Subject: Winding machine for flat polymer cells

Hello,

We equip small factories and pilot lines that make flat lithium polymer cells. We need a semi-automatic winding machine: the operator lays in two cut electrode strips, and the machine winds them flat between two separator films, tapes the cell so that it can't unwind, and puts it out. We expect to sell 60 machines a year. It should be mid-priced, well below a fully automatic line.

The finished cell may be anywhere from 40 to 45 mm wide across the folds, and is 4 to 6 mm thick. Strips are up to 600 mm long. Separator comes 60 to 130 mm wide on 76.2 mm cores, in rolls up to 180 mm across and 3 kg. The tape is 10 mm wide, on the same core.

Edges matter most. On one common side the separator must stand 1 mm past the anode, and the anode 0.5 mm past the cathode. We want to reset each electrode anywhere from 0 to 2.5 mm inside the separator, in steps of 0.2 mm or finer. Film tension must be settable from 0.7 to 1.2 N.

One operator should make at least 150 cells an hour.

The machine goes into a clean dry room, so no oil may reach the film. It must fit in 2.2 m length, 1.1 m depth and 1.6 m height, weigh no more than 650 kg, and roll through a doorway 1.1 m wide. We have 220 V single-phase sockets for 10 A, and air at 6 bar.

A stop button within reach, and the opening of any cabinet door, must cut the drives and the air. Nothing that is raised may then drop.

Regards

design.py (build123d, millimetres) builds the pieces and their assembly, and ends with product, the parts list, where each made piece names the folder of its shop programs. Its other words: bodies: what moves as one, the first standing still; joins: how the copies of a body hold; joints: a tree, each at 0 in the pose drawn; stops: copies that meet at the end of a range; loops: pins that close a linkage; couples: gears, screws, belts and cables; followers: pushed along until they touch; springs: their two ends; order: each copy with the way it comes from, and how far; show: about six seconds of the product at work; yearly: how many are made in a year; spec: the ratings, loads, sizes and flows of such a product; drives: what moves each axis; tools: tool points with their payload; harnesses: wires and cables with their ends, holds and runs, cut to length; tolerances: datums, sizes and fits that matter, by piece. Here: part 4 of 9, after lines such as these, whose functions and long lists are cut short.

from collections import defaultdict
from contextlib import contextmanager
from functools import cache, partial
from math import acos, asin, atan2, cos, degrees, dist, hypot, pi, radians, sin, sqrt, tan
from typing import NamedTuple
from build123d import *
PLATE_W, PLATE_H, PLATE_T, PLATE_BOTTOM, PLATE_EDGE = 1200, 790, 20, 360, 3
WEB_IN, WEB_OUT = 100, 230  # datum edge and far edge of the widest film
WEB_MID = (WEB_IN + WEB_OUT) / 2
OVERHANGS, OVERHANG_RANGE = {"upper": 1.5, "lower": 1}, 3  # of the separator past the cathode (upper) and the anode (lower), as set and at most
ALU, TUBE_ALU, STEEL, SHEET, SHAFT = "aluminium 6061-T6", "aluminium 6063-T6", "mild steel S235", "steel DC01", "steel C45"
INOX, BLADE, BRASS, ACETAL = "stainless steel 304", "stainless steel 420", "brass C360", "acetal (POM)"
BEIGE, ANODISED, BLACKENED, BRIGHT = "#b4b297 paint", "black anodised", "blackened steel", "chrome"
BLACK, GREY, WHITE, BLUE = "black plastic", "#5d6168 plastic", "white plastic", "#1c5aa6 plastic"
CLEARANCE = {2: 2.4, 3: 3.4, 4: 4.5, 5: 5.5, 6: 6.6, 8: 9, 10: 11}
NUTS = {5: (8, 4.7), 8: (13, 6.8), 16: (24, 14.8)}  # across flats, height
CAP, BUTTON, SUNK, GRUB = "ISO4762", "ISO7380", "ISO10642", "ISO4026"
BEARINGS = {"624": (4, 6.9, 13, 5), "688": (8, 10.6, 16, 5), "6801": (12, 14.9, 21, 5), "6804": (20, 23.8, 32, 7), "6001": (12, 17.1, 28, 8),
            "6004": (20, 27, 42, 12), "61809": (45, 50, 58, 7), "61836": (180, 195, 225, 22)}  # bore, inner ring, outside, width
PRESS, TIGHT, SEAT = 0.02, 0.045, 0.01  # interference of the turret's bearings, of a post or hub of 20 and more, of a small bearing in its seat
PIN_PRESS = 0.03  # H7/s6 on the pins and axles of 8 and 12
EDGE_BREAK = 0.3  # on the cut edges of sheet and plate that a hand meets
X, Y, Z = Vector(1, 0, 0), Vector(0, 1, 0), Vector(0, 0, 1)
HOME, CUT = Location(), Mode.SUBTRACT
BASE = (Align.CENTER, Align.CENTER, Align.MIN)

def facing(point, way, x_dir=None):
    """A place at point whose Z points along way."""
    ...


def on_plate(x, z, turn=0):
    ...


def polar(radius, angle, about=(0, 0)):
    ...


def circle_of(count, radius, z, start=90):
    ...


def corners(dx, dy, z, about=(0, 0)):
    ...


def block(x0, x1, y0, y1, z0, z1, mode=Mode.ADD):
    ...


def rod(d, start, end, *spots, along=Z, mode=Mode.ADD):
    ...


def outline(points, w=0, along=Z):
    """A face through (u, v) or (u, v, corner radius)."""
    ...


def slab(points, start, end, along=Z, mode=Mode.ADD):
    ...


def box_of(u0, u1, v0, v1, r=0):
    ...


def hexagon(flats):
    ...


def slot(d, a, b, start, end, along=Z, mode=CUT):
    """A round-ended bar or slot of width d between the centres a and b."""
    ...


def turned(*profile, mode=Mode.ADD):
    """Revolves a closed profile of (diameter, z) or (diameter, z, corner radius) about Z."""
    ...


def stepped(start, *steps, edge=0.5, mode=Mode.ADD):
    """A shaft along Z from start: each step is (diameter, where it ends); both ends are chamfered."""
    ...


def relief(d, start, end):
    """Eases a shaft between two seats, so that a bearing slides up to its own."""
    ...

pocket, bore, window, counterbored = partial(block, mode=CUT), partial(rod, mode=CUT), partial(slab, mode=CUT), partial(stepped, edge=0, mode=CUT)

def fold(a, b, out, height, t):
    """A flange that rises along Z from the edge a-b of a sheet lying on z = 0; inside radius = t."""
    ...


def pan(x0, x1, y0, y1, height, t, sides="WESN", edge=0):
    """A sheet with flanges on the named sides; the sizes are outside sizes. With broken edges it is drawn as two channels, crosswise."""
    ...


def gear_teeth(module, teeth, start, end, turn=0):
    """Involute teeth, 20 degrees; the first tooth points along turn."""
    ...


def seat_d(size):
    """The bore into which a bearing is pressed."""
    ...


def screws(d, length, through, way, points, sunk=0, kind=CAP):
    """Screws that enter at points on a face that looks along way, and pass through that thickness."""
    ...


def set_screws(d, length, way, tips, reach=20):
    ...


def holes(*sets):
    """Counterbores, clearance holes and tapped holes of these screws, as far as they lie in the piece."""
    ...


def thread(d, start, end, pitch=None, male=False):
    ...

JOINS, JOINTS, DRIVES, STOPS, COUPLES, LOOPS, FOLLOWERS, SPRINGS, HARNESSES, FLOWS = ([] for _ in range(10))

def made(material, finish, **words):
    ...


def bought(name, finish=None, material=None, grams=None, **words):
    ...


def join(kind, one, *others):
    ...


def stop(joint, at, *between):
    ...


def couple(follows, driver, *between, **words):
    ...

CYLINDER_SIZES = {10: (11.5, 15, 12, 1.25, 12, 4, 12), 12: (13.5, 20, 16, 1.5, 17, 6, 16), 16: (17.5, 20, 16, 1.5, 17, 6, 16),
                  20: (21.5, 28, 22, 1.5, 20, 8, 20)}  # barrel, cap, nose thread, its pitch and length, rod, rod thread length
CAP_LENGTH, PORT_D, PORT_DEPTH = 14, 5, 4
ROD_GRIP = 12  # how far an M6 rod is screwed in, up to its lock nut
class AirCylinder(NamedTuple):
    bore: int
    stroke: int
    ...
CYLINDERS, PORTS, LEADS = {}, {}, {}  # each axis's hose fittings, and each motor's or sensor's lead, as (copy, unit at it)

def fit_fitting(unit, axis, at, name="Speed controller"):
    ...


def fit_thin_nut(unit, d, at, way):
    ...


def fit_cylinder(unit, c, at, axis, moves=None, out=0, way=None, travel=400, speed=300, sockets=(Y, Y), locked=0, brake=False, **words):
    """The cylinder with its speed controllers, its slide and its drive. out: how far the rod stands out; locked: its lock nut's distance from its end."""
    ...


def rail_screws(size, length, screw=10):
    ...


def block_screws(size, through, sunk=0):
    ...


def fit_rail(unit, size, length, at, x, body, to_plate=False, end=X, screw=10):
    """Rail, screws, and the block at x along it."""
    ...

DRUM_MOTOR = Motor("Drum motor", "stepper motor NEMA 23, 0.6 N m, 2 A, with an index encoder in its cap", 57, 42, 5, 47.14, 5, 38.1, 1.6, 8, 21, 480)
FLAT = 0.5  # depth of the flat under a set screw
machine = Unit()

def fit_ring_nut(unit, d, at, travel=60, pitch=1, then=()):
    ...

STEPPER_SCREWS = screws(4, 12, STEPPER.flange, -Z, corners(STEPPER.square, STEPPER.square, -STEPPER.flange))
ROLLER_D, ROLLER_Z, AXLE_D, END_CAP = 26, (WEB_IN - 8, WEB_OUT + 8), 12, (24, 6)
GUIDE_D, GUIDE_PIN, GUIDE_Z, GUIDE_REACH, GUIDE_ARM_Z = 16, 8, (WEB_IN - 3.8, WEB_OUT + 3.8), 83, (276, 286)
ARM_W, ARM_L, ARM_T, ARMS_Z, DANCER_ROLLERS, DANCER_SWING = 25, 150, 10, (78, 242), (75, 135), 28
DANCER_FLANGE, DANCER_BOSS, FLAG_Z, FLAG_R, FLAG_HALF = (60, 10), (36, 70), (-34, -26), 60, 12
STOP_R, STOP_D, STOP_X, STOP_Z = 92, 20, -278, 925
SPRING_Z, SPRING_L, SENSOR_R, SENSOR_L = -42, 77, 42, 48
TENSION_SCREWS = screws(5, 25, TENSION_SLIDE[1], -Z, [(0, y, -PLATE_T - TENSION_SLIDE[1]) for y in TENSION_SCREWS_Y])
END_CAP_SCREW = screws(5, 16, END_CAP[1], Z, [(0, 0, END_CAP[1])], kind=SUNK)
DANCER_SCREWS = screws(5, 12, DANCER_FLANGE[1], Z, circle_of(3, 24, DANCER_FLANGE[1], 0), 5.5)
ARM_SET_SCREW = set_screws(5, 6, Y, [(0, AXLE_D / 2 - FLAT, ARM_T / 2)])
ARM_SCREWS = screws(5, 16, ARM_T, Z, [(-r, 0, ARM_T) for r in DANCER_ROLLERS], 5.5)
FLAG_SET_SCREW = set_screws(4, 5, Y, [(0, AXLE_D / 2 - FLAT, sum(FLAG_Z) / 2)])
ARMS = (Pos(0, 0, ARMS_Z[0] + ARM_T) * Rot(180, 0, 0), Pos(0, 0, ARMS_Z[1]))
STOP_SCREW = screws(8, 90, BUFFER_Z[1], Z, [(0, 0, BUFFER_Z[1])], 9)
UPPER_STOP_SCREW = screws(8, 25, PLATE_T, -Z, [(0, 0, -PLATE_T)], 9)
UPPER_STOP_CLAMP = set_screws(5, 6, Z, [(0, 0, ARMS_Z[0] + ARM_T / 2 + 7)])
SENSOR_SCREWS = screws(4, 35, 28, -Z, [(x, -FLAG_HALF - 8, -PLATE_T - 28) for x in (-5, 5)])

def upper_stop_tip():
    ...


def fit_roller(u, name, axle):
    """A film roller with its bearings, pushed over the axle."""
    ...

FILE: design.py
def fit_dancer(level, x, z, droop):
    name = f"{level} dancer"
    fixed = machine.sub(on_plate(x, z, droop))
    d = fixed.sub(body=name)
    fixed.through_plate(22)
    with fixed.aside(name + " pivot"):
        housing = fixed.put("Dancer housing")
        rings = [fixed.bearing("6001", Pos(0, 0, at), way, name, "frame") for at, way in ((0, -Z), (DANCER_BOSS[1] - BEARINGS["6001"][3], Z))]
        shaft = d.put("Dancer shaft")
        join("press", housing, *[r[1] for r in rings])
        join("press", shaft, *[r[0] for r in rings])
    fixed.to_plate(DANCER_SCREWS)
    rest = fixed.sub(Pos(-STOP_R, -ARM_W / 2 - STOP_D / 2, 0))
    rest.put("Dancer stop post")
    lower_stop = rest.put("Dancer stop")
    rest.to_plate(STOP_SCREW)
    with d.aside(name):
        arm = d.put("Dancer arm", ARMS[0])
        axles = d.each("Dancer axle", [Pos(-r, 0, 0) for r in DANCER_ROLLERS])
        d.screw(ARM_SCREWS.at(ARMS[0]))
        for k, r in enumerate(DANCER_ROLLERS):
            fit_roller(d.sub(Pos(-r, 0, 0)), f"{name} roller {k + 1}", axles[k])
        d.put("Dancer arm", ARMS[1])
        d.screw(ARM_SCREWS.at(ARMS[1]))
    for at in ARMS:
        d.screw(ARM_SET_SCREW.at(at), travel=10)
    flag = d.put("Dancer flag", way=-Z, travel=700)
    d.screw(FLAG_SET_SCREW, travel=10)
    hook = d.point(-FLAG_R, 0, SPRING_Z)
    anchor = machine.sub(on_plate(hook[0], hook[2] + SPRING_L))
    anchor.put("Tension slide", way=-Z, travel=700)
    anchor.to_plate(TENSION_SCREWS)
    for u, across in ((d, -FLAG_R), (anchor, 0)):
        u.put("Spring anchor", facing((across, 0, FLAG_Z[0]), -Z), -Z, 20)
    spring = anchor.put("Dancer spring", facing((0, -2, SPRING_Z), -Y), [X * 15, -Z * 700])
    SPRINGS.append({"copy": spring, "from": ["frame", anchor.point(0, -2, SPRING_Z)], "to": [name, anchor.point(0, 2 - SPRING_L, SPRING_Z)]})
    eye = fixed.sub(Rot(0, 0, -DANCER_SWING - 2 * (level == "upper")) * Pos(SENSOR_R, 0, 0))
    upper_stop = flag, eye.put("Sensor bracket", way=-Z, travel=700)
    eye.to_plate(SENSOR_SCREWS)
    LEADS[name] = eye.put("Proximity sensor", Pos(0, 0, FLAG_Z[0] - 2), -Z, 60), eye.sub(facing((0, 0, FLAG_Z[0] - 2 - SENSOR_L), -Z))
    fit_ring_nut(eye, 12, facing((0, 0, -PLATE_T - 28), -Z))
    if level == "upper":
        top = machine.sub(on_plate(STOP_X, STOP_Z))
        with top.aside("upper stop"):
            top.put("Upper stop post")
            tip_at = facing((0, upper_stop_tip() - STOP_Z, ARMS_Z[0] + ARM_T / 2), Y)
            stem = top.put("Upper stop rod", tip_at * Pos(0, 0, 2), -Y)
            top.screw(UPPER_STOP_CLAMP)
            upper_stop = arm, top.put("Upper stop tip", tip_at, -Y)
            join("press", stem, upper_stop[1])
        top.to_plate(UPPER_STOP_SCREW)
    fixed.joint(name, "hinge", (0, 0, DANCER_BOSS[1] / 2), -Z, (0, DANCER_SWING), holds_by="load")
    stop(name, 0, arm, lower_stop)
    stop(name, DANCER_SWING, *upper_stop)


# ================================================================ electrode chutes (X down the chute from its first edge, Y = 0 is the floor)
CHUTE_L, FENCE_T, FENCE_Y, FLOOR_W, FLOOR_T, FRONT_FLOOR_END = 540, 8, (-12, 10), 30, 6, 430
NARROWEST = 55  # a strip 2.5 inside a film of 60 on both sides; the two floors meet at this width
FENCE_TRAVEL, REAR_FLOOR_W = WEB_OUT - WEB_IN - NARROWEST, NARROWEST - FLOOR_W
SADDLE_Y, SADDLE_T, SADDLE_H, CHUTE_POST_D, LEAD_X, LEAD_D, LEAD_PITCH = -27, 20, 30, 20, 30, 10, 1.5
SADDLES = (Pos(66, SADDLE_Y, 0), Pos(368, SADDLE_Y, 0))
SADDLE_BOSS = 20  # keeps the front fence square on its posts
SADDLE_TURNS = (Rot(0, 180, 0), HOME)  # the lead screws lie outside the posts
FENCES_Z = (WEB_IN - FENCE_T / 2, WEB_OUT + FENCE_T / 2)
FENCE_FACE, POST_END = WEB_OUT + FENCE_T, FENCES_Z[1] + SADDLE_T / 2
CHUTE_FOOT, CHUTE_HUB, KNOB = (56, 12), (30, 34), (32, 30)
DATUM_NUT, DATUM_THREAD, DATUM_MARKS = (32, 12), (22, 1), 10  # a nut on each post sets the rear fence, 0.1 from mark to mark
DATUM_SEAT = FENCES_Z[0] - SADDLE_T / 2
DATUM_THREAD_Z = DATUM_SEAT - DATUM_NUT[1] - 3, DATUM_SEAT - 1
SHUTTLE_RAIL, SHUTTLE_RAIL_L, SHUTTLE_X, SHUTTLE_LUG = Pos(445, 0, FENCE_FACE), 70, -15, (385, 395)
SHUTTLE_WEB, SHUTTLE_AXIS, TONGUE = (FENCE_FACE + 10, FENCE_FACE + 15), FENCE_FACE + 26, (432, 467)
SHUTTLE_CYLINDER = AirCylinder(10, 30, 46, 28, held_by="tail")
SHUTTLE_NOSE = SHUTTLE_LUG[0] + 2 + SHUTTLE_CYLINDER.tip + SHUTTLE_CYLINDER.stroke
SHUTTLE_TAIL = SHUTTLE_NOSE + SHUTTLE_CYLINDER.length
HOLD_X, MOUTH_X, MOUTH_W = 150, 502, (NARROWEST - 1) / 2  # the two lips stay 1 apart when the fences are closed
RAMP_ANGLE, RAMP_L = 20, 84  # the lower chute's mouth leads the electrode up onto the lower nip roller
EYE_AT, EYE_BODY = facing((MOUTH_X - 24, -FLOOR_T, WEB_IN + FLOOR_W / 2), -Y, X), (26, 12, 4)
EYE_SCREWS = screws(3, 8, EYE_BODY[2], Z, [(x, 0, EYE_BODY[2]) for x in (-9, 9)])
MOUTHS = Pos(0, 0, WEB_IN + MOUTH_W / 2), Pos(0, 0, WEB_OUT - MOUTH_W / 2)
MOUTH_SCREWS = [screws(3, 16, FENCE_T, Z * side, [(MOUTH_X + x, -3.5, side * (MOUTH_W / 2 + FENCE_T)) for x in (6, 17)], kind=SUNK) for side in (-1, 1)]
CHUTE_FOOT_SCREWS = screws(5, 16, CHUTE_FOOT[1], Z, circle_of(3, 21.5, CHUTE_FOOT[1], 0), 5.5)
SADDLE_SCREWS = screws(4, 35, SADDLE_H, -Y, [(x, -SADDLE_H / 2, 0) for x in (-17, 42)], 4.5)
SADDLE_CLAMP = set_screws(6, 5, -Y, [(0, -CHUTE_POST_D / 2, 0)], 2)
SHUTTLE_SCREWS = block_screws(9, 5, 1.5).at(SHUTTLE_RAIL * Pos(SHUTTLE_X, 0, 0))
SHUTTLE_BRACKET_SCREWS = screws(3, 8, 3, Z, [(CHUTE_L - 5, y, FENCE_FACE + 3) for y in (-2, 5)])
TONGUE_SCREWS = screws(3, 12, 5, Z, [(x, -16.25, SHUTTLE_WEB[1]) for x in (TONGUE[0] + 7, TONGUE[1] - 7)])
HOLD_SCREWS = screws(3, 12, 16, -Y, [(HOLD_X + x, -FLOOR_T - 16, WEB_OUT - 15) for x in (-14, 14)], 8.5)
HOLD_PORT_AT = (-FLOOR_T - 12, WEB_OUT - 7)
HOLD_PORT = facing((HOLD_X - 20, *HOLD_PORT_AT), -X, Z)
FLOOR_SCREWS = screws(3, 16, FENCE_T, Z, [(x, -FLOOR_T / 2, FENCE_FACE) for x in (12, 110, 215, 275, 340)], kind=SUNK)


def saddle_place(k, z):
    return SADDLES[k] * Pos(0, 0, z) * SADDLE_TURNS[k]


def chute_fence(z):
    slab([(0, FENCE_Y[0]), (CHUTE_L - 12, FENCE_Y[0]), (CHUTE_L, -FLOOR_T), (CHUTE_L, FENCE_Y[1], 4), (0, FENCE_Y[1], 4)], z - FENCE_T / 2, z + FENCE_T / 2)
    holes(SADDLE_SCREWS.at(saddle_place(0, z), saddle_place(1, z)))


@made(ALU, ANODISED)
def make_rear_chute_rail():
    with BuildPart() as part:
        chute_fence(FENCES_Z[0])
        block(0, MOUTH_X - 0.2, -FLOOR_T, 0, WEB_IN, WEB_IN + REAR_FLOOR_W)
        x, _, z = EYE_AT.position
        bore(6, -FLOOR_T, 0, (x, z), along=Y)
        bore(EYE_SCREWS.d, -FLOOR_T, 0, *[(x + p.position.X, z) for p in EYE_SCREWS.places], along=Y)
        holes(MOUTH_SCREWS[0].at(MOUTHS[0]))
    return part.part


def mouth(*tip):
    """It starts a little under the floor, so that the electrode can't catch on it."""
    with BuildPart() as part:
        slab([(MOUTH_X, -0.8), (MOUTH_X, -7), (MOUTH_X + 22, -7), *tip], -MOUTH_W / 2, MOUTH_W / 2)
        holes(*MOUTH_SCREWS)
    return part.part


@made(ALU, ANODISED)
def make_chute_lip():
    return mouth((CHUTE_L, -1.5), (CHUTE_L, 0), (MOUTH_X + 4, 0))


@made(ALU, ANODISED)
def make_chute_ramp():
    tip = polar(RAMP_L, RAMP_ANGLE, (MOUTH_X, -0.8))
    return mouth(polar(1.5, RAMP_ANGLE - 90, tip), tip)


@bought("flat photoelectric sensor, convergent, 24 V, 2 to 15 mm", BLACK, "PBT-GF30", 4)
def make_electrode_sensor():
    """It looks up through the chute's floor for the electrode's head and tail"""
    length, width, height = EYE_BODY
    with BuildPart() as part:
        slab(box_of(-length / 2, length / 2, -width / 2, width / 2, 1), 0, height)
        holes(EYE_SCREWS)
    return part.part


@made(ALU, ANODISED)
def make_front_chute_rail():
    with BuildPart() as part:
        chute_fence(FENCES_Z[1])
        holes(rail_screws(9, SHUTTLE_RAIL_L, 8).at(SHUTTLE_RAIL), SHUTTLE_BRACKET_SCREWS, FLOOR_SCREWS, MOUTH_SCREWS[1].at(MOUTHS[1]))
    return part.part


@made(ALU, ANODISED)
def make_chute_floor():
    with BuildPart() as part:
        block(0, FRONT_FLOOR_END, -FLOOR_T, 0, WEB_OUT - FLOOR_W, WEB_OUT)
        bore(1.5, -FLOOR_T, 0, *[(HOLD_X + x, WEB_OUT - 15) for x in (-6, 0, 6)], along=Y)  # vacuum holds the strip here
        holes(HOLD_SCREWS, FLOOR_SCREWS)
    return part.part


@made(ALU, ANODISED)
def make_chute_foot():
    with BuildPart() as part:
        stepped(0, CHUTE_FOOT, CHUTE_HUB, edge=1)
        bore(CHUTE_POST_D, 0, CHUTE_HUB[1])
        holes(CHUTE_FOOT_SCREWS)
    return part.part


@made(SHAFT, BLACKENED, threads=[thread(DATUM_THREAD[0], (0, 0, DATUM_THREAD_Z[1]), (0, 0, DATUM_THREAD_Z[0]), DATUM_THREAD[1], True)])
def make_chute_post():
    with BuildPart() as part:
        stepped(0, (CHUTE_POST_D + TIGHT, CHUTE_HUB[1]), (DATUM_THREAD[0], DATUM_THREAD_Z[1]), (CHUTE_POST_D - 0.03, POST_END), edge=1)
    return part.part


@made(BRASS, "nickel", threads=[thread(DATUM_THREAD[0], (0, 0, 0), (0, 0, -DATUM_NUT[1]), DATUM_THREAD[1])])
def make_datum_nut():
    """The rear saddle is pushed against it and clamped. Its marks are holes for a pin"""
    d, length = DATUM_NUT
    with BuildPart() as part:
        stepped(-length, (d, 0), edge=1)
        bore(DATUM_THREAD[0], -length, 0)
        with Locations(*[facing(p, Vector(*p[:2]).normalized(), Z) for p in circle_of(DATUM_MARKS, d / 2 - 3, -length / 2)]):
            Cylinder(1.5, 4, align=BASE, mode=CUT)
    return part.part


def saddle(lead_hole, boss=0):
    slab(box_of(-24, 48, -SADDLE_H / 2, SADDLE_H / 2, 2), -SADDLE_T / 2, SADDLE_T / 2)
    bore(CHUTE_POST_D, -SADDLE_T / 2 - boss, SADDLE_T / 2)
    bore(lead_hole, -SADDLE_T / 2, SADDLE_T / 2, (LEAD_X, 0))
    holes(SADDLE_SCREWS)


@made(ALU, ANODISED)
def make_rear_saddle():
    with BuildPart() as part:
        saddle(8.05)
        holes(SADDLE_CLAMP)
    return part.part


@made(ALU, ANODISED, threads=[thread(LEAD_D, (LEAD_X, 0, -SADDLE_T / 2), (LEAD_X, 0, SADDLE_T / 2))])
def make_front_saddle():
    with BuildPart() as part:
        rod(SADDLE_H - 2, -SADDLE_T / 2 - SADDLE_BOSS, 0)
        saddle(LEAD_D, SADDLE_BOSS)
    return part.part


LEAD_Z = (FENCES_Z[0] - SADDLE_T / 2, FENCES_Z[0] + SADDLE_T / 2)


@made(INOX, "stainless steel", threads=[thread(LEAD_D, (0, 0, POST_END), (0, 0, LEAD_Z[1] + 20), male=True), thread(8, (0, 0, LEAD_Z[0] - 11), (0, 0, LEAD_Z[0] + 2), male=True)])
def make_fence_screw():
    with BuildPart() as part:
        stepped(LEAD_Z[0] - 11, (8, LEAD_Z[1]), (LEAD_D, POST_END), (8 + PIN_PRESS, POST_END + 20))
    return part.part


@made(ALU, ANODISED)
def make_fence_knob():
    """Its rim is knurled."""
    with BuildPart() as part:
        stepped(0, (20, 12), KNOB, edge=2)
        bore(8, 0, 23)
    return part.part


@bought("ISO7040 M8", "zinc steel")
def make_lock_nut():
    with BuildPart() as part:
        slab(hexagon(NUTS[8][0]), 0, NUTS[8][1])
        rod(12, NUTS[8][1], 9.2)
        bore(8, 0, 9.2)
    return part.part


SHUTTLE_PORT = facing((TONGUE[1] - 8, -20, WEB_OUT - 15), -Y, Z)


@made(ALU, ANODISED, threads=[thread(4, (SHUTTLE_LUG[1], 0, SHUTTLE_AXIS), (SHUTTLE_LUG[0], 0, SHUTTLE_AXIS))])
def make_shuttle():
    with BuildPart() as part:
        slab([(SHUTTLE_LUG[0], -9), (TONGUE[0] - 10, -9, 4), (TONGUE[0] - 10, -20), (TONGUE[1], -20), (TONGUE[1], -11), (TONGUE[0] + 16, -11, 4), (TONGUE[0] + 16, 12), (SHUTTLE_LUG[0], 12)], *SHUTTLE_WEB)
        block(*SHUTTLE_LUG, -9, 10, SHUTTLE_WEB[1], SHUTTLE_AXIS + 7)
        bore(4, *SHUTTLE_LUG, (0, SHUTTLE_AXIS), along=X)
        holes(SHUTTLE_SCREWS, TONGUE_SCREWS)
    return part.part


@made(ALU, ANODISED)
def make_shuttle_tongue():
    """Lies level with the floor and takes the electrode along by vacuum, stroke by stroke; the holding block keeps it while the tongue goes back."""
    inside, under = WEB_OUT - 0.5, FENCE_Y[0] - 0.5
    with BuildPart() as part:
        slab([(0, WEB_OUT - FLOOR_W + 1), (0, inside), (under, inside), (under, SHUTTLE_WEB[0]), (-20, SHUTTLE_WEB[0]), (-20, WEB_OUT - FLOOR_W + 1)], *TONGUE, X)
        bore(2, -16, 0, (TONGUE[1] - 8, WEB_OUT - 15), along=Y)
        bore(PORT_D, -20, -13, (TONGUE[1] - 8, WEB_OUT - 15), along=Y)
        window(box_of(TONGUE[0] + 4, TONGUE[1] - 4, WEB_OUT - 17, WEB_OUT - 13, 1.9), -1, 0, Y)
        holes(TONGUE_SCREWS)
    return part.part


@made(ALU, ANODISED)
def make_shuttle_bracket():
    with BuildPart() as part:
        slab([(-10, FENCE_FACE), (9, FENCE_FACE), (9, SHUTTLE_AXIS + 10, 4), (-10, SHUTTLE_AXIS + 10, 4)], SHUTTLE_TAIL, SHUTTLE_TAIL + 10, X)
        block(SHUTTLE_TAIL, CHUTE_L, -FLOOR_T, 9, FENCE_FACE, FENCE_FACE + SHUTTLE_BRACKET_SCREWS.grip)
        bore(12, SHUTTLE_TAIL, SHUTTLE_TAIL + 10, (0, SHUTTLE_AXIS), along=X)
        holes(SHUTTLE_BRACKET_SCREWS)
    return part.part


@made(ALU, ANODISED)
def make_holding_block():
    with BuildPart() as part:
        block(HOLD_X - 20, HOLD_X + 20, -FLOOR_T - 16, -FLOOR_T, WEB_OUT - 26, WEB_OUT - 1)
        window(box_of(HOLD_X - 9, HOLD_X + 9, WEB_OUT - 18, WEB_OUT - 5, 3), -FLOOR_T - 11, -FLOOR_T, Y)
        bore(PORT_D, HOLD_X - 20, HOLD_X - 6, HOLD_PORT_AT, along=X)
        holes(HOLD_SCREWS)
    return part.part


def fit_chute(level, x, z, slope):
    posts, fence, shuttle = machine.sub(on_plate(x, z, slope)), f"{level} fence", f"{level} shuttle"
    c = posts.sub(Pos(0, 0, OVERHANGS[level]))
    f = c.sub(body=fence)
    for at in SADDLES:
        foot = posts.put("Chute foot", at)
        posts.to_plate(CHUTE_FOOT_SCREWS.at(at))
        join("press", posts.put("Chute post", at), foot)
        c.put("Datum nut", at * Pos(0, 0, DATUM_SEAT))
    with c.aside(f"{level} chute"):
        rear, lip = c.put("Rear chute rail"), "Chute ramp" if slope > 0 else "Chute lip"
        c.put(lip, MOUTHS[0])
        c.screw(MOUTH_SCREWS[0].at(MOUTHS[0]))
        eye = c.sub(EYE_AT)
        LEADS[f"{level} electrode"] = eye.put("Electrode sensor"), eye.sub(facing((-EYE_BODY[0] / 2, 0, EYE_BODY[2] / 2), -X))
        eye.screw(EYE_SCREWS)
        c.each("Rear saddle", [saddle_place(k, FENCES_Z[0]) for k in (0, 1)], -Y)
        c.screw(SADDLE_SCREWS.at(*[saddle_place(k, FENCES_Z[0]) for k in (0, 1)]))
        leads = [c.sub(Pos((saddle_place(k, 0) * Pos(LEAD_X, 0, 0)).position), f"{level} knob {k + 1}") for k in (0, 1)]
        spindles = []
        for lead in leads:
            spindles.append(lead.put("Fence screw"))
            lead.put("Lock nut", facing((0, 0, LEAD_Z[0] - 0.1), -Z), -Z)
        with f.aside(fence):
            f.put("Front chute rail")
            front = f.put("Chute floor", way=-Z)
            f.screw(FLOOR_SCREWS)
            f.put(lip, MOUTHS[1], -Z)
            f.screw(MOUTH_SCREWS[1].at(MOUTHS[1]))
            nuts = f.each("Front saddle", [saddle_place(k, FENCES_Z[1]) for k in (0, 1)], -Y)
            f.screw(SADDLE_SCREWS.at(*[saddle_place(k, FENCES_Z[1]) for k in (0, 1)]))
            f.put("Holding block", way=-Y)
            f.screw(HOLD_SCREWS)
            fit_fitting(f, f"{level} hold", HOLD_PORT, "Elbow")
            fit_rail(f, 9, SHUTTLE_RAIL_L, SHUTTLE_RAIL, SHUTTLE_X, shuttle, screw=8)
            with f.sub(body=shuttle).aside(shuttle, -Y) as s:
                s.put("Shuttle tongue")
                s.put("Shuttle")
                s.screw(TONGUE_SCREWS)
            f.screw(SHUTTLE_SCREWS, shuttle)
            fit_fitting(f.sub(body=shuttle), shuttle + " vacuum", SHUTTLE_PORT, "Elbow")
            fit_cylinder(f, SHUTTLE_CYLINDER, facing((SHUTTLE_NOSE, 0, SHUTTLE_AXIS), -X, Z), shuttle, out=SHUTTLE_CYLINDER.stroke, speed=200, sockets=(Z, Z), locked=8)
            f.put("Shuttle bracket", way=X)
            f.screw(SHUTTLE_BRACKET_SCREWS)
        for lead, spindle, nut in zip(leads, spindles, nuts):
            knob = lead.put("Fence knob", Pos(0, 0, POST_END))
            join("press", knob, spindle)
            lead.joint(lead.body, "hinge", (0, 0, FENCES_Z[0]), Z, on="frame")
            couple(lead.body, fence, spindle, nut, ratio=360 / LEAD_PITCH)
    c.screw(SADDLE_CLAMP.at(*[saddle_place(k, FENCES_Z[0]) for k in (0, 1)]), travel=8)
    c.joint(fence, "slide", (SADDLES[0].position.X, SADDLE_Y, FENCES_Z[1]), -Z, (0, FENCE_TRAVEL))
    stop(fence, 0, nut, knob)
    stop(fence, FENCE_TRAVEL, front, rear)


# ================================================================ electrode trays (origin at x = 0 on the floor's upper face)
TRAY_X, LOWER_TRAY_START, TRAY_T, TRAY_H, TRAY_OUT, TRAY_LIP = (-1090, -366), -1065, 1.2, 22, 302, 28
TRAY_ARMS_X, TRAY_POSTS_Z, TRAY_POST = (-957, -628), (121, 203, 285), (4.2, 20)
TRAY_ARM_END, TRAY_WEB_END, TRAY_ARM_W, TRAY_ARM_T, TRAY_ARM_TOP, TRAY_ARM_HEEL = 325, 280, 30, 2, -TRAY_POST[1], 7
TRAY_ARM_FLAT = facing((10 - TRAY_ARM_W, 0, 0), X, -Z)  # the arm's own axes: it lies on its web, X toward the plate
BAR_X, BAR_Z, BAR_H, BAR_SCREWS_X = (-1000, -430), (72, 82), 30, (-500, -461)
BAR_TOP, TRAY_FENCE_X, TRAY_FENCE_SCREWS_X = TRAY_ARM_TOP - TRAY_ARM_T, (-1060, -380), (-800, -500)
BAR_SCREWS = screws(8, 90, BAR_Z[1], Z, [(x, BAR_TOP - BAR_H / 2, BAR_Z[1]) for x in BAR_SCREWS_X], 4)
TRAY_ARM_SCREWS = screws(5, 12, TRAY_ARM_T, Z, [(0, BAR_TOP - BAR_H / 2, BAR_Z[1] + TRAY_ARM_T)])
TRAY_POST_SCREWS = screws(3, 8, TRAY_ARM_T, -Y, [(0, BAR_TOP, z) for z in TRAY_POSTS_Z])
TRAY_TAB_SCREWS = screws(4, 10, TRAY_ARM_T, Y, [(0, TRAY_ARM_TOP, sum(BAR_Z) / 2)], kind=BUTTON)
TRAY_FENCE_SCREWS = screws(4, 10, 2 * TRAY_T, Y, [(x, TRAY_T, WEB_OUT + 12) for x in TRAY_FENCE_SCREWS_X], kind=BUTTON)
TRAY_FLAT = facing((0, -TRAY_T, 0), Y)  # the sheet's own axes: X along, Y toward the plate, Z up


def tray(start, lip, edge):
    with BuildPart() as part:
        pan(start, TRAY_X[1], -TRAY_OUT, TRAY_T - WEB_IN, TRAY_H - lip * 2 * TRAY_T, TRAY_T, "WSN", edge)
        if lip:  # a rest for the hand
            with Locations(facing((0, -TRAY_OUT - TRAY_LIP, TRAY_H), -Z)):
                add(tray_lip(edge))
        bore(TRAY_POST[0], 0, TRAY_T, *[(x, -z) for x in TRAY_ARMS_X for z in TRAY_POSTS_Z])
        for x in TRAY_FENCE_SCREWS_X:
            slot(CLEARANCE[4], (x, -WEB_OUT - 12), (x, FENCE_TRAVEL - WEB_OUT - 12), 0, TRAY_T)
        if edge:
            chamfer([e for f in part.faces().filter_by(Axis.Z) for rim in f.inner_wires() if rim.length > FENCE_TRAVEL for e in rim.edges()], edge)
    return part.part


def tray_lip(edge):
    with BuildPart() as part:
        pan(TRAY_X[0] + 2 * TRAY_T, TRAY_X[1], -TRAY_LIP - TRAY_T, 0, 2 * TRAY_T + 1, TRAY_T, "S", edge)
    return part.part


@made(INOX, "stainless steel")
def make_upper_tray(edge=EDGE_BREAK):
    return tray(TRAY_X[0], True, edge)


@made(INOX, "stainless steel")
def make_lower_tray(edge=EDGE_BREAK):
    return tray(LOWER_TRAY_START, False, edge)


@made(INOX, "stainless steel")
def make_tray_fence(edge=EDGE_BREAK):
    with BuildPart() as part:
        pan(*TRAY_FENCE_X, -WEB_OUT - 22, -WEB_OUT, 16, TRAY_T, "N", edge)
        bore(CLEARANCE[4], 0, TRAY_T, *[(x, -WEB_OUT - 12) for x in TRAY_FENCE_SCREWS_X])
    return part.part


@made(ALU, ANODISED)
def make_tray_bar():
    with BuildPart() as part:
        block(*BAR_X, BAR_TOP - BAR_H, BAR_TOP, *BAR_Z)
        holes(BAR_SCREWS, *[s.at(*[Pos(x, 0, 0) for x in TRAY_ARMS_X]) for s in (TRAY_ARM_SCREWS, TRAY_TAB_SCREWS)])
    return part.part


@made(ALU, ANODISED)
def make_tray_bar_block():
    with BuildPart() as part:
        block(BAR_SCREWS_X[0] - 15, BAR_SCREWS_X[1] + 15, BAR_TOP - BAR_H, BAR_TOP, 0, BAR_Z[0])
        holes(BAR_SCREWS)
    return part.part


@made(STEEL, "black paint")
def make_tray_arm():
    """A tapered web whose heel bears on the bar; the flange under the tray's posts runs on over the bar and takes the pull."""
    t, top, foot = TRAY_ARM_T, TRAY_ARM_TOP, BAR_TOP - BAR_H
    root = -BAR_Z[1] - 2 * t
    with BuildPart() as part:
        pan(-TRAY_ARM_END, root, foot, top, TRAY_ARM_W, t, "N")
        fold((root, foot + TRAY_ARM_HEEL + t), (root, top - 2 * t), X, TRAY_ARM_W, t)
        block(root, -BAR_Z[1], foot, foot + TRAY_ARM_HEEL, 0, t)
        block(root, t - BAR_Z[0], BAR_TOP, top, 2 * t, TRAY_ARM_W)
        window([(-TRAY_WEB_END, foot), (-BAR_Z[1] - 20, foot), (-TRAY_WEB_END, top - 13)], 0, t)
        pocket(-TRAY_ARM_END, -TRAY_WEB_END, foot, top, 0, 10)
        holes(*[s.within(TRAY_ARM_FLAT) for s in (TRAY_ARM_SCREWS, TRAY_TAB_SCREWS)])
        for x, _, z in (p.position for p in TRAY_POST_SCREWS.within(TRAY_ARM_FLAT).places):  # the tray's wall is set in line with the chute's fence
            slot(CLEARANCE[TRAY_POST_SCREWS.d], (x, z), (x - OVERHANG_RANGE, z), BAR_TOP, top, Y)
    return part.part


@bought("STANDOFF M3x20", "stainless steel")
def make_tray_post():
    with BuildPart() as part:
        rod(TRAY_POST[0], 0, TRAY_POST[1])
        bore(TRAY_POST_SCREWS.d, 0, TRAY_POST[1])
    return part.part


@bought("DIN466 M4", "stainless steel")
def make_thumb_nut():
    with BuildPart() as part:
        stepped(0, (8, 5.2), (16, 9.2), edge=0)
        bore(4, 0, 9.2)
    return part.part


def fit_tray(level, z):
    u = machine.sub(on_plate(0, z))
    u.put("Tray bar block")
    with u.aside(f"{level} tray bar"):
        u.put("Tray bar")
        u.each("Tray arm", [Pos(x, 0, 0) * TRAY_ARM_FLAT for x in TRAY_ARMS_X])
        for s in (TRAY_ARM_SCREWS, TRAY_TAB_SCREWS):
            u.screw(s.at(*[Pos(x, 0, 0) for x in TRAY_ARMS_X]))
    u.to_plate(BAR_SCREWS)
    u = u.sub(Pos(0, 0, OVERHANGS[level]))
    with u.aside(f"{level} tray", [Y * 20, Z * 400]):
        sheet = u.put(f"{level.capitalize()} tray", TRAY_FLAT)
        join("press", sheet, *u.each("Tray post", [facing((x, 0, at), -Y) for x in TRAY_ARMS_X for at in TRAY_POSTS_Z], Y))  # self-clinching
        u.put("Tray fence", TRAY_FLAT * Pos(0, 0, TRAY_T), Y)
        u.screw(TRAY_FENCE_SCREWS)
        u.each("Thumb nut", [facing((x, -TRAY_T, WEB_OUT + 12), -Y) for x in TRAY_FENCE_SCREWS_X], -Y)
    u.screw(TRAY_POST_SCREWS.at(*[Pos(x, 0, 0) for x in TRAY_ARMS_X]))


# ================================================================ guided slides (origin at the block's working face; Y points to the work)
SLIDE_W, SLIDE_H, SLIDE_FOOT, SLIDE_END, RODS_Z, SLIDE_CYLINDER_Z, GUIDE_ROD_D = 26, 58, 12, 240, (115, 200), 225, 10
BUSH, BAR_GAP, TOOL_BAR, TIE_T, LONG_ROD, SHORT_ROD = (19, 55), 16, 16, 8, 266, 190
NIPS, NIP_D, NIP_CORE = {"upper nip": (-25, 60), "lower nip": (25, 70)}, 22, 19  # the nip shuts 40 before the needle's axis and 3 under it: from there to the wound cell, the film lies in line with the slit
NIP_Z, YOKE_EARS_Z, YOKE_EAR_T = (WEB_IN - 2, WEB_OUT + 2), (WEB_IN - 12, WEB_OUT + 4), 8
KNIFE_Y, KNIFE_T, ANVIL_X, ANVIL_TOP = 65, 1.5, 21, 101
KNIFE_Z, KNIFE_RAKE, KNIFE_BEVEL, LAND = (WEB_IN - 3, WEB_OUT + 3), 4, 4, 0.01
KNIFE_TEETH, KNIFE_TOOTH = 17, 3  # number, height
ANVIL_SLOT, ANVIL_EDGE, ANVIL_Z = (-1.5, 1, 14), 1, (WEB_IN - 1, WEB_OUT + 5)  # the slot's sides and depth
PAD_X, PAD_Y, PAD_SOLE, PAD_TRAVEL = (-16, 1), (61, 69), 1, 12.5  # the hold-down pad sheathes the teeth until it lands on the anvil
PAD_GUIDES, PAD_GUIDE_D, PAD_SPRING = [(-3, z) for z in (135, 180)], 4, (6, 0.6, 24, 56, 37)  # spring: outside, wire, coils, free and fitted length
ROD_LOCK, ROD_LOCK_Y = (12, 8, 36), -18  # diameter, reach behind and before the rod
SLIDE_TIP = SLIDE_H + BAR_GAP + ROD_GRIP
SLIDE_CYLINDERS = {"upper nip": AirCylinder(12, 125, 75, SLIDE_TIP), "knife": AirCylinder(12, 175, 75, SLIDE_TIP),
                   "lower nip": AirCylinder(12, 65, 75, SLIDE_TIP), "anvil": AirCylinder(12, 100, 75, SLIDE_TIP)}
SLIDE_BLOCK_SCREWS = screws(8, 25, SLIDE_FOOT, -Z, [(0, y, 0) for y in (-14, 14 - SLIDE_H)], 8.5)
SLIDE_FOOT_SCREWS = screws(6, 16, SLIDE_FOOT, Z, corners(46, 38, SLIDE_FOOT, (0, -SLIDE_H / 2)), 6.5)
ROD_SCREWS = screws(5, 20, TOOL_BAR, Y, [(0, BAR_GAP + TOOL_BAR, z) for z in RODS_Z], 6)
TIE_PLATE_SCREWS = screws(5, 16, TIE_T, -Y, [(0, -TIE_T, z) for z in RODS_Z])
KNIFE_SCREWS = screws(4, 10, KNIFE_T, -X, [(-8 - KNIFE_T, BAR_GAP + 8, z) for z in (103, 157, 212)], kind=BUTTON)
ANVIL_SCREWS = screws(5, 25, 21, -X, [(-8, BAR_GAP + 8, z) for z in (135, 180)], 5.5)


@made(ALU, ANODISED)
def make_slide_foot():
    with BuildPart() as part:
        slab(box_of(-32, 32, -SLIDE_H, 0, 3), 0, SLIDE_FOOT)
        holes(SLIDE_BLOCK_SCREWS, SLIDE_FOOT_SCREWS)
    return part.part


def slide_block():
    block(-SLIDE_W / 2, SLIDE_W / 2, -SLIDE_H, 0, SLIDE_FOOT, SLIDE_END)
    bore(BUSH[0] - SEAT, -(SLIDE_H + BUSH[1]) / 2, 0, *[(0, z) for z in RODS_Z], along=Y)
    bore(GUIDE_ROD_D + 4, -SLIDE_H, 0, *[(0, z) for z in RODS_Z], along=Y)
    bore(8, -SLIDE_H, 0, (0, SLIDE_CYLINDER_Z), along=Y)
    bore(16, -SLIDE_H, 22 - SLIDE_H, (0, SLIDE_CYLINDER_Z), along=Y)
    holes(SLIDE_BLOCK_SCREWS)


@made(ALU, ANODISED)
def make_slide_block():
    with BuildPart() as part:
        slide_block()
    return part.part


@made(ALU, ANODISED)
def make_upper_slide_block():
    with BuildPart() as part:
        slide_block()
        bore(ROD_LOCK[0], -SLIDE_W / 2, SLIDE_W / 2, (ROD_LOCK_Y, SLIDE_CYLINDER_Z), along=X)
    return part.part


@bought("rod lock cartridge for a 6 mm rod, 180 N, spring applied, released by air from 3 bar", ANODISED, ALU, 15, threads=[thread(PORT_D, (0, 0, ROD_LOCK[2]), (0, 0, ROD_LOCK[2] - PORT_DEPTH))])
def make_rod_lock():
    """It holds a hanging slide wherever it is when the air goes"""
    d, back, front = ROD_LOCK
    with BuildPart() as part:
        stepped(-back, (d + PIN_PRESS, SLIDE_W / 2), (d + 2, front))
        bore(CYLINDER_SIZES[12][5] + 0.2, -d, d, along=X)
        bore(PORT_D, front - PORT_DEPTH, front)
    return part.part


@bought("linear ball bush LM10LUU", "steel", "bearing steel 100Cr6", 60)
def make_linear_bush():
    with BuildPart() as part:
        stepped(0, BUSH)
        bore(GUIDE_ROD_D + 0.02, 0, BUSH[1])
    return part.part


def guide_rod(length):
    with BuildPart() as part:
        stepped(0, (GUIDE_ROD_D, length))
        bore(5, 0, 14)
        bore(5, length - 14, length)
    return part.part


@made("hardened shaft steel", BRIGHT)
def make_long_guide_rod():
    return guide_rod(LONG_ROD)


@made("hardened shaft steel", BRIGHT)
def make_short_guide_rod():
    return guide_rod(SHORT_ROD)


@made(ALU, ANODISED)
def make_tie_plate():
    with BuildPart() as part:
        slab(box_of(-10, 10, RODS_Z[0] - 14, RODS_Z[1] + 13, 6), -TIE_T, 0, Y)
        bore(CLEARANCE[8], -TIE_T, 0, (0, sum(RODS_Z) / 2), along=Y)
        holes(TIE_PLATE_SCREWS)
    return part.part


def tool_bar(*sets):
    block(-8, 8, BAR_GAP, BAR_GAP + TOOL_BAR, WEB_IN - 12, WEB_OUT + 12)
    bore(6, BAR_GAP, BAR_GAP + TOOL_BAR, (0, SLIDE_CYLINDER_Z), along=Y)
    holes(ROD_SCREWS, *sets)


def nip_yoke(x, y):
    """The ears are cranked toward the needle."""
    way, top = x / abs(x), BAR_GAP + TOOL_BAR
    with BuildPart() as part:
        for z in YOKE_EARS_Z:
            slab([(-8 * way, BAR_GAP), (8 * way, BAR_GAP), (8 * way, top + 8, 5), (x + 8 * way, y - 6, 5), (x + 8 * way, y + 8, 7), (x - 6 * way, y + 8, 7), (-8 * way, top + 14, 5)], z, z + YOKE_EAR_T)
        tool_bar()
        fillet([e for e in part.edges().filter_by(Axis.X) if abs(e.center().Y - top) < 0.1 and WEB_IN - 5 < e.center().Z < WEB_OUT + 5], 5.2)
        with Locations((x, y, YOKE_EARS_Z[1] + YOKE_EAR_T)):
            CounterSinkHole(GUIDE_PIN / 2, GUIDE_PIN / 2 + 0.5, counter_sink_angle=90)
    return part.part


@made(ALU, ANODISED)
def make_upper_nip_yoke():
    return nip_yoke(*NIPS["upper nip"])


@made(ALU, ANODISED)
def make_lower_nip_yoke():
    return nip_yoke(*NIPS["lower nip"])


@made(TUBE_ALU, "aluminium")
def make_nip_roller():
    seat, width = seat_d("688"), BEARINGS["688"][3]
    with BuildPart() as part:
        stepped(NIP_Z[0], (NIP_CORE, NIP_Z[1]), edge=0.3)
        counterbored(NIP_Z[0], (seat, NIP_Z[0] + width), (14, NIP_Z[1] - width), (seat, NIP_Z[1]))
    return part.part


@made(BRASS, "brass")
def make_nip_spacer():
    with BuildPart() as part:
        rod(10.5, 0, YOKE_EARS_Z[1] - NIP_Z[1] - 0.2)
        bore(GUIDE_PIN + 0.1, 0, YOKE_EARS_Z[1] - NIP_Z[1])
    return part.part


@made(SHAFT, "steel")
def make_nip_pin():
    with BuildPart() as part:
        stepped(WEB_IN - 12, (GUIDE_PIN, WEB_OUT + 4), (GUIDE_PIN + PIN_PRESS, WEB_OUT + 12))  # k5 in the bearings
    return part.part

@made("rubber PU", "#c9ccd0 rubber")
def make_nip_tyre():
    with BuildPart() as part:
        rod(NIP_D, *NIP_Z)
        bore(NIP_CORE - 0.4, *NIP_Z)  # drawn tight over the roller
    return part.part


@made(ALU, ANODISED)
def make_knife_bar():
    with BuildPart() as part:
        tool_bar(KNIFE_SCREWS)
        bore(PAD_GUIDE_D + 0.1, BAR_GAP, BAR_GAP + TOOL_BAR, *PAD_GUIDES, along=Y)
        bore(PAD_SPRING[0] + 1, PAD_Y[0] - PAD_SPRING[4], BAR_GAP + TOOL_BAR, *PAD_GUIDES, along=Y)
    return part.part


def knife_edge():
    """Gullets and points in turn, as (y, z)."""
    shares = [k / (2 * KNIFE_TEETH) for k in range(2 * KNIFE_TEETH + 1)]
    return [(KNIFE_Y + (1 - s) * KNIFE_RAKE - KNIFE_TOOTH * (k % 2 == 0), KNIFE_Z[0] + s * (KNIFE_Z[1] - KNIFE_Z[0])) for k, s in enumerate(shares)]


@made(BLADE, "stainless steel")
def make_film_knife():
    """Each flank of its teeth is ground keen, and the row is raked, so that they pierce the clamped film one after another."""
    edge, back = knife_edge(), [(BAR_GAP, z) for z in KNIFE_Z[::-1]]
    with BuildPart() as part:
        slab(edge + back, -8 - KNIFE_T, -8, X)
        run = Vector(LAND - KNIFE_T, -KNIFE_BEVEL, 0)
        extrude(outline(edge + [(KNIFE_Y + 20, z) for z in KNIFE_Z[::-1]], -8 - LAND, X), run.length, dir=run.normalized(), mode=CUT)
        holes(KNIFE_SCREWS)
    return part.part


def pad_plate(start, end):
    """It lies round the blade, and clear of the stripper."""
    (x0, x1), (z0, z1) = PAD_X, KNIFE_Z
    slab([(x0, z0 - 7), (-5, z0 - 7), (-5, WEB_IN - 1, 2), (x1, WEB_IN - 1), (x1, z1 + 5), (x0, z1 + 5)], start, end, Y)
    slot(4, *[(-8 - KNIFE_T / 2, z) for z in KNIFE_Z], start, end, Y)


@made(ALU, ANODISED)
def make_knife_pad():
    with BuildPart() as part:
        pad_plate(*PAD_Y)
        bore(3, *PAD_Y, *PAD_GUIDES, along=Y)
    return part.part


@made("rubber PU", "black rubber")
def make_pad_sole():
    with BuildPart() as part:
        pad_plate(PAD_Y[1], PAD_Y[1] + PAD_SOLE)
    return part.part


@bought("shoulder screw 4 x 45, M3, with thread lock", "stainless steel", INOX, threads=[thread(3, (0, 0, -7), (0, 0, 0), male=True)])
def make_pad_guide():
    length = PAD_Y[0] - BAR_GAP
    with BuildPart() as part:
        stepped(-7, (3, 0), (PAD_GUIDE_D, length), (7, length + 3), edge=0.3)
        window(hexagon(2), length + 1, length + 3)
    return part.part


@made("spring steel", "steel")
def make_pad_spring():  # the two press the film on the anvil with 13 to 22 N
    with BuildPart() as part:
        rod(PAD_SPRING[0], 0, PAD_SPRING[4])
        bore(PAD_SPRING[0] - 2 * PAD_SPRING[1], 0, PAD_SPRING[4])
    return part.part


@made(ALU, ANODISED)
def make_anvil_bar():
    with BuildPart() as part:
        block(8, 13, BAR_GAP, BAR_GAP + TOOL_BAR, WEB_IN + 20, WEB_OUT - 35)
        tool_bar(ANVIL_SCREWS)
    return part.part


@made(ALU, ANODISED)
def make_anvil():
    with BuildPart() as part:
        block(ANVIL_X - 8, ANVIL_X + 8, BAR_GAP, ANVIL_TOP, *ANVIL_Z)
        chamfer(part.edges().filter_by(Axis.Z).group_by(Axis.Y)[-1], ANVIL_EDGE)
        pocket(ANVIL_X + ANVIL_SLOT[0], ANVIL_X + ANVIL_SLOT[1], ANVIL_TOP - ANVIL_SLOT[2], ANVIL_TOP, *ANVIL_Z)
        holes(ANVIL_SCREWS)
    return part.part


def fit_slide_guide(u, name, length, gap=BAR_GAP):
    """Foot, block, bushes, rods and tie plate."""
    body = u.put("Upper slide block" if length == LONG_ROD else "Slide block")
    if length == LONG_ROD:
        lock = u.sub(facing((0, ROD_LOCK_Y, SLIDE_CYLINDER_Z), X, Y))
        join("press", body, lock.put("Rod lock"))
        fit_fitting(lock, name + " lock", facing((0, 0, ROD_LOCK[2]), Z, -Y), "Elbow")
    u.put("Slide foot", way=-Z)
    u.screw(SLIDE_BLOCK_SCREWS)
    join("press", body, *u.each("Linear bush", [facing((0, (BUSH[1] - SLIDE_H) / 2, z), -Y) for z in RODS_Z], Y))
    u.each("Long guide rod" if length == LONG_ROD else "Short guide rod", [facing((0, gap, z), -Y) for z in RODS_Z], Y, body=name)
    tie = u.put("Tie plate", Pos(0, gap - length, 0), -Y, body=name)
    u.screw(TIE_PLATE_SCREWS.at(Pos(0, gap - length, 0)), name)
    return tie


def fit_knife_pad(m, bar):
    p, seats = m.sub(body="knife pad"), (PAD_Y[0] - PAD_SPRING[4], PAD_Y[0])
    for x, z in PAD_GUIDES:
        spring = m.put("Pad spring", facing((x, seats[0], z), Y), Y)
        SPRINGS.append({"copy": spring, "from": [m.body, m.point(x, seats[0], z)], "to": [p.body, m.point(x, seats[1], z)]})
    with p.aside(p.body, Y):
        pad = p.put("Knife pad")
        sole = p.put("Pad sole", way=Y)
        join("glue", pad, sole)
    guides = p.each("Pad guide", [facing((x, PAD_Y[0], z), -Y) for x, z in PAD_GUIDES], -Y)
    m.joint(p.body, "slide", (PAD_GUIDES[0][0], BAR_GAP + 3, PAD_GUIDES[0][1]), -Y, (0, PAD_TRAVEL))
    FOLLOWERS.append({"joint": p.body, "between": [sole, "Anvil-1"], "toward": -1})
    stop(p.body, 0, guides[0], bar)


def fit_slide(name, x, z, turn):
    u, hangs = machine.sub(on_plate(x, z, turn)), bool(turn)
    m = u.sub(body=name)
    with u.aside(name):
        fit_slide_guide(u, name, LONG_ROD if hangs else SHORT_ROD)
        ports, sockets = {"knife": (Z, (-Z, Y)), "lower nip": (-X, (-Y, -Y))}.get(name, (X if hangs else -X, (-Z, -Z)))
        fit_cylinder(u, SLIDE_CYLINDERS[name], facing((0, -SLIDE_H, SLIDE_CYLINDER_Z), Y, ports), name, sockets=sockets, brake=hangs)
        fit_thin_nut(m, 6, facing((0, BAR_GAP, SLIDE_CYLINDER_Z), -Y), Y)
        if name == "knife":
            with m.aside("knife bar", Y):
                bar = m.put("Knife bar")
                m.put("Film knife", way=-X)
                m.screw(KNIFE_SCREWS)
                fit_knife_pad(m, bar)
            m.screw(ROD_SCREWS, travel=26.5, then=[X * 40])
        elif name == "anvil":
            m.put("Anvil bar", way=Y)
            m.screw(ROD_SCREWS)
            m.put("Anvil", way=X)
            m.screw(ANVIL_SCREWS)
        else:
            yoke, r = m.put(name.capitalize() + " yoke", way=Y), m.sub(Pos(*NIPS[name], 0), name + " roller")
            m.screw(ROD_SCREWS)
            with r.aside(r.body, Y):
                tube = r.put("Nip roller")
                rings = [r.bearing("688", Pos(0, 0, at), way, name, r.body) for at, way in ((NIP_Z[0], -Z), (NIP_Z[1] - BEARINGS["688"][3], Z))]
                join("press", tube, *[ring[1] for ring in rings], r.put("Nip tyre"))
            r.each("Nip spacer", [facing((0, 0, at), way) for at, way in zip(NIP_Z, (-Z, Z))], Y, body=name)
            join("press", r.put("Nip pin", body=name), yoke, *[ring[0] for ring in rings])
            r.joint(r.body, "hinge", (0, 0, WEB_MID), Z, on=name)
    u.to_plate(SLIDE_FOOT_SCREWS)


# ================================================================ tape drum on its lift (axes of its slide)
DRUM_AT, DRUM_D, DRUM_COVER, DRUM_Z, DRUM_HUB, DRUM_GEAR_Z = (10, 95), 94, 3, (102, 232), 30, (236, 242)
DRUM_TEETH, DRUM_MOTOR_ANGLE, LIFT_GAP, TABLE_T, TABLE_Z, UPRIGHT_T = 48, 255, 6, 12, (80, 252), 14
DRUM_MOTOR_XY = polar(DRUM_TEETH, DRUM_MOTOR_ANGLE, DRUM_AT)  # module 1
DRUM_MOTOR_AT = facing((*DRUM_MOTOR_XY, TABLE_Z[1] + 6), -Z, -X)
LIFT_TIE, LIFT_SHOULDER, LIFT_AXIS = LIFT_GAP - SHORT_ROD, -276, sum(RODS_Z) / 2
LIFT_CYLINDER, LIFT_SPRING = AirCylinder(20, 85, 90, 103, 74), (20, 1.6, 48, 93, 10)  # spring: outside, wire, fitted and free length, coils
HANGER_Y, DRUM_HOLES_Z, DRUM_HOLE_ANGLE = (-289, -144), [WEB_IN + 18 + 8 * k for k in range(5)], -50
DRUM_BORE, DRUM_SEAL_W, DRUM_STAY_W = 19, 3, 15
DRUM_RECESS, SPRING_WASHER = 20, (24, 2)
DRUM_BEARINGS_Z = DRUM_Z[0], DRUM_Z[1] - DRUM_RECESS - 2 - BEARINGS["6801"][3]  # both sit in the solid body, well away from the gear's press fit
DRUM_SEAT_END = DRUM_BEARINGS_Z[1] + BEARINGS["6801"][3]
DRUM_SEALS_Z = DRUM_BEARINGS_Z[0] + BEARINGS["6801"][3] + 0.5, DRUM_BEARINGS_Z[1] - 0.5 - DRUM_SEAL_W
DRUM_AXLE_SCREW = END_CAP_SCREW.at(Pos(0, 0, TABLE_Z[1]))
TABLE_ROD_SCREWS = screws(5, 16, TABLE_T, Y, [(0, LIFT_GAP + TABLE_T, z) for z in RODS_Z], 5.5)
UPRIGHT_SCREWS = screws(5, 25, TABLE_T, -Y, [(DRUM_AT[0] + x, LIFT_GAP, TABLE_Z[0] + UPRIGHT_T / 2) for x in (-12, 12)], 5.5)
DRUM_MOTOR_PLATE_SCREWS = screws(4, 20, 6, Z, [(x, LIFT_GAP + 5, TABLE_Z[1] + 6) for x in (-18, 18)])
DRUM_PINION_SCREW = set_screws(4, 5, X, [(DRUM_MOTOR.shaft / 2 - FLAT, 0, 2)])
HANGER_SCREWS = screws(6, 16, SLIDE_FOOT, Z, [(0, y, SLIDE_FOOT) for y in (-156, -196)], 6.5)
HANGER_ARM_SCREWS = screws(6, 25, SLIDE_FOOT, -Z, [(x, LIFT_SHOULDER + 10, 0) for x in (-9, 9)], 6.5)


@made(ALU, ANODISED)
def make_lift_table():
    with BuildPart() as part:
        block(-30, 32, LIFT_GAP, LIFT_GAP + TABLE_T, *TABLE_Z)
        holes(TABLE_ROD_SCREWS, UPRIGHT_SCREWS, DRUM_MOTOR_PLATE_SCREWS)
    return part.part


@made(ALU, ANODISED)
def make_drum_upright():
    x, y = DRUM_AT
    with BuildPart() as part:
        slab([(x - 20, LIFT_GAP + TABLE_T), (x + 20, LIFT_GAP + TABLE_T), (x + 16, y + 16, 12), (x - 16, y + 16, 12)], TABLE_Z[0], TABLE_Z[0] + UPRIGHT_T)
        bore(AXLE_D, TABLE_Z[0], TABLE_Z[0] + UPRIGHT_T, DRUM_AT)
        holes(UPRIGHT_SCREWS)
    return part.part


@made(SHAFT, "steel")
def make_drum_axle():
    with BuildPart() as part:
        stepped(TABLE_Z[0], (AXLE_D + PIN_PRESS, TABLE_Z[0] + UPRIGHT_T), (14.5, DRUM_Z[0]), (AXLE_D, DRUM_SEAT_END + 1), (AXLE_D - 1, TABLE_Z[1]))
        relief(AXLE_D, DRUM_SEALS_Z[0] + DRUM_SEAL_W + 1, DRUM_SEALS_Z[1] - 1)
        counterbored(TABLE_Z[0], (PORT_D, TABLE_Z[0] + 8), (4.2, DRUM_Z[0] + 18))  # vacuum
        bore(3, -AXLE_D, AXLE_D, (0, DRUM_Z[0] + 14), along=X)
        holes(DRUM_AXLE_SCREW)
    return part.part


@bought("rotary shaft seal 12 x 19 x 3, NBR", "black rubber", "rubber NBR")
def make_drum_seal():
    """Keeps the vacuum from drawing air through the bearings"""
    with BuildPart() as part:
        turned((DRUM_BORE + 0.2, 0), (DRUM_BORE + 0.2, DRUM_SEAL_W), (AXLE_D + 2, DRUM_SEAL_W), (AXLE_D - 0.6, 1), (AXLE_D + 1, 0))
    return part.part


def drum_holes():
    with Locations(*[facing((0, 0, z), Vector(*polar(1, DRUM_HOLE_ANGLE))) for z in DRUM_HOLES_Z]):
        Cylinder(2, DRUM_D, align=BASE, mode=CUT)


@made(ALU, "aluminium", inside=ANODISED)
def make_tape_drum():
    core, seat, width = DRUM_D - 2 * DRUM_COVER, seat_d("6801"), BEARINGS["6801"][3]
    with BuildPart() as part:
        stepped(DRUM_Z[0], (core, DRUM_Z[1]), (DRUM_HUB + 4, DRUM_GEAR_Z[0]), (DRUM_HUB + TIGHT, DRUM_GEAR_Z[1]))
        turned((DRUM_HUB + 4, DRUM_Z[1]), (DRUM_HUB + 4, DRUM_Z[1] - DRUM_RECESS), (core - 6, DRUM_Z[1] - DRUM_RECESS), (core - 6, DRUM_Z[1]), mode=CUT)
        counterbored(DRUM_Z[0], (seat, DRUM_Z[0] + width), (DRUM_BORE, DRUM_BEARINGS_Z[1]), (seat, DRUM_SEAT_END), (BEARINGS["6801"][2] + 1, DRUM_GEAR_Z[1]))
        drum_holes()
    return part.part


@made("rubber PU", "#0c4a26 rubber")
def make_drum_cover():
    with BuildPart() as part:
        rod(DRUM_D, *DRUM_Z)
        bore(DRUM_D - 2 * DRUM_COVER, *DRUM_Z)
        drum_holes()
    return part.part


@made(SHAFT, BLACKENED)
def make_drum_gear():
    with BuildPart() as part:
        gear_teeth(1, DRUM_TEETH, *DRUM_GEAR_Z)
        bore(DRUM_HUB, *DRUM_GEAR_Z)
    return part.part


@made(SHAFT, BLACKENED)
def make_drum_pinion():
    with BuildPart() as part:
        rod(18, -2, 6)
        gear_teeth(1, DRUM_TEETH, 6, 12, 180 / DRUM_TEETH)
        bore(DRUM_MOTOR.shaft + 0.01, -2, 12)
        holes(DRUM_PINION_SCREW)
    return part.part


@made(ALU, ANODISED)
def make_drum_motor_plate():
    """Its tongue carries the outer end of the drum's axle, and so keeps the gears at their distance."""
    (x, y), (u, v), r = DRUM_MOTOR_XY, DRUM_AT, DRUM_STAY_W / 2
    tongue = [(u + r, y + 32, 3), (u + r, v + r, r - 0.1), (u - r, v + r, r - 0.1), (u - r, y + 32, 3)]
    with BuildPart() as part:
        slab([(x - 33, LIFT_GAP, 3), (x + 33, LIFT_GAP, 3), (x + 33, y + 22, 3), *tongue, (x - 33, y + 32, 12)], TABLE_Z[1], TABLE_Z[1] + 6)
        bore(DRUM_MOTOR.spigot + 0.1, TABLE_Z[1], TABLE_Z[1] + 6, (x, y))
        holes(DRUM_MOTOR_PLATE_SCREWS, STEPPER_SCREWS.at(DRUM_MOTOR_AT), DRUM_AXLE_SCREW.at(Pos(*DRUM_AT)))
    return part.part
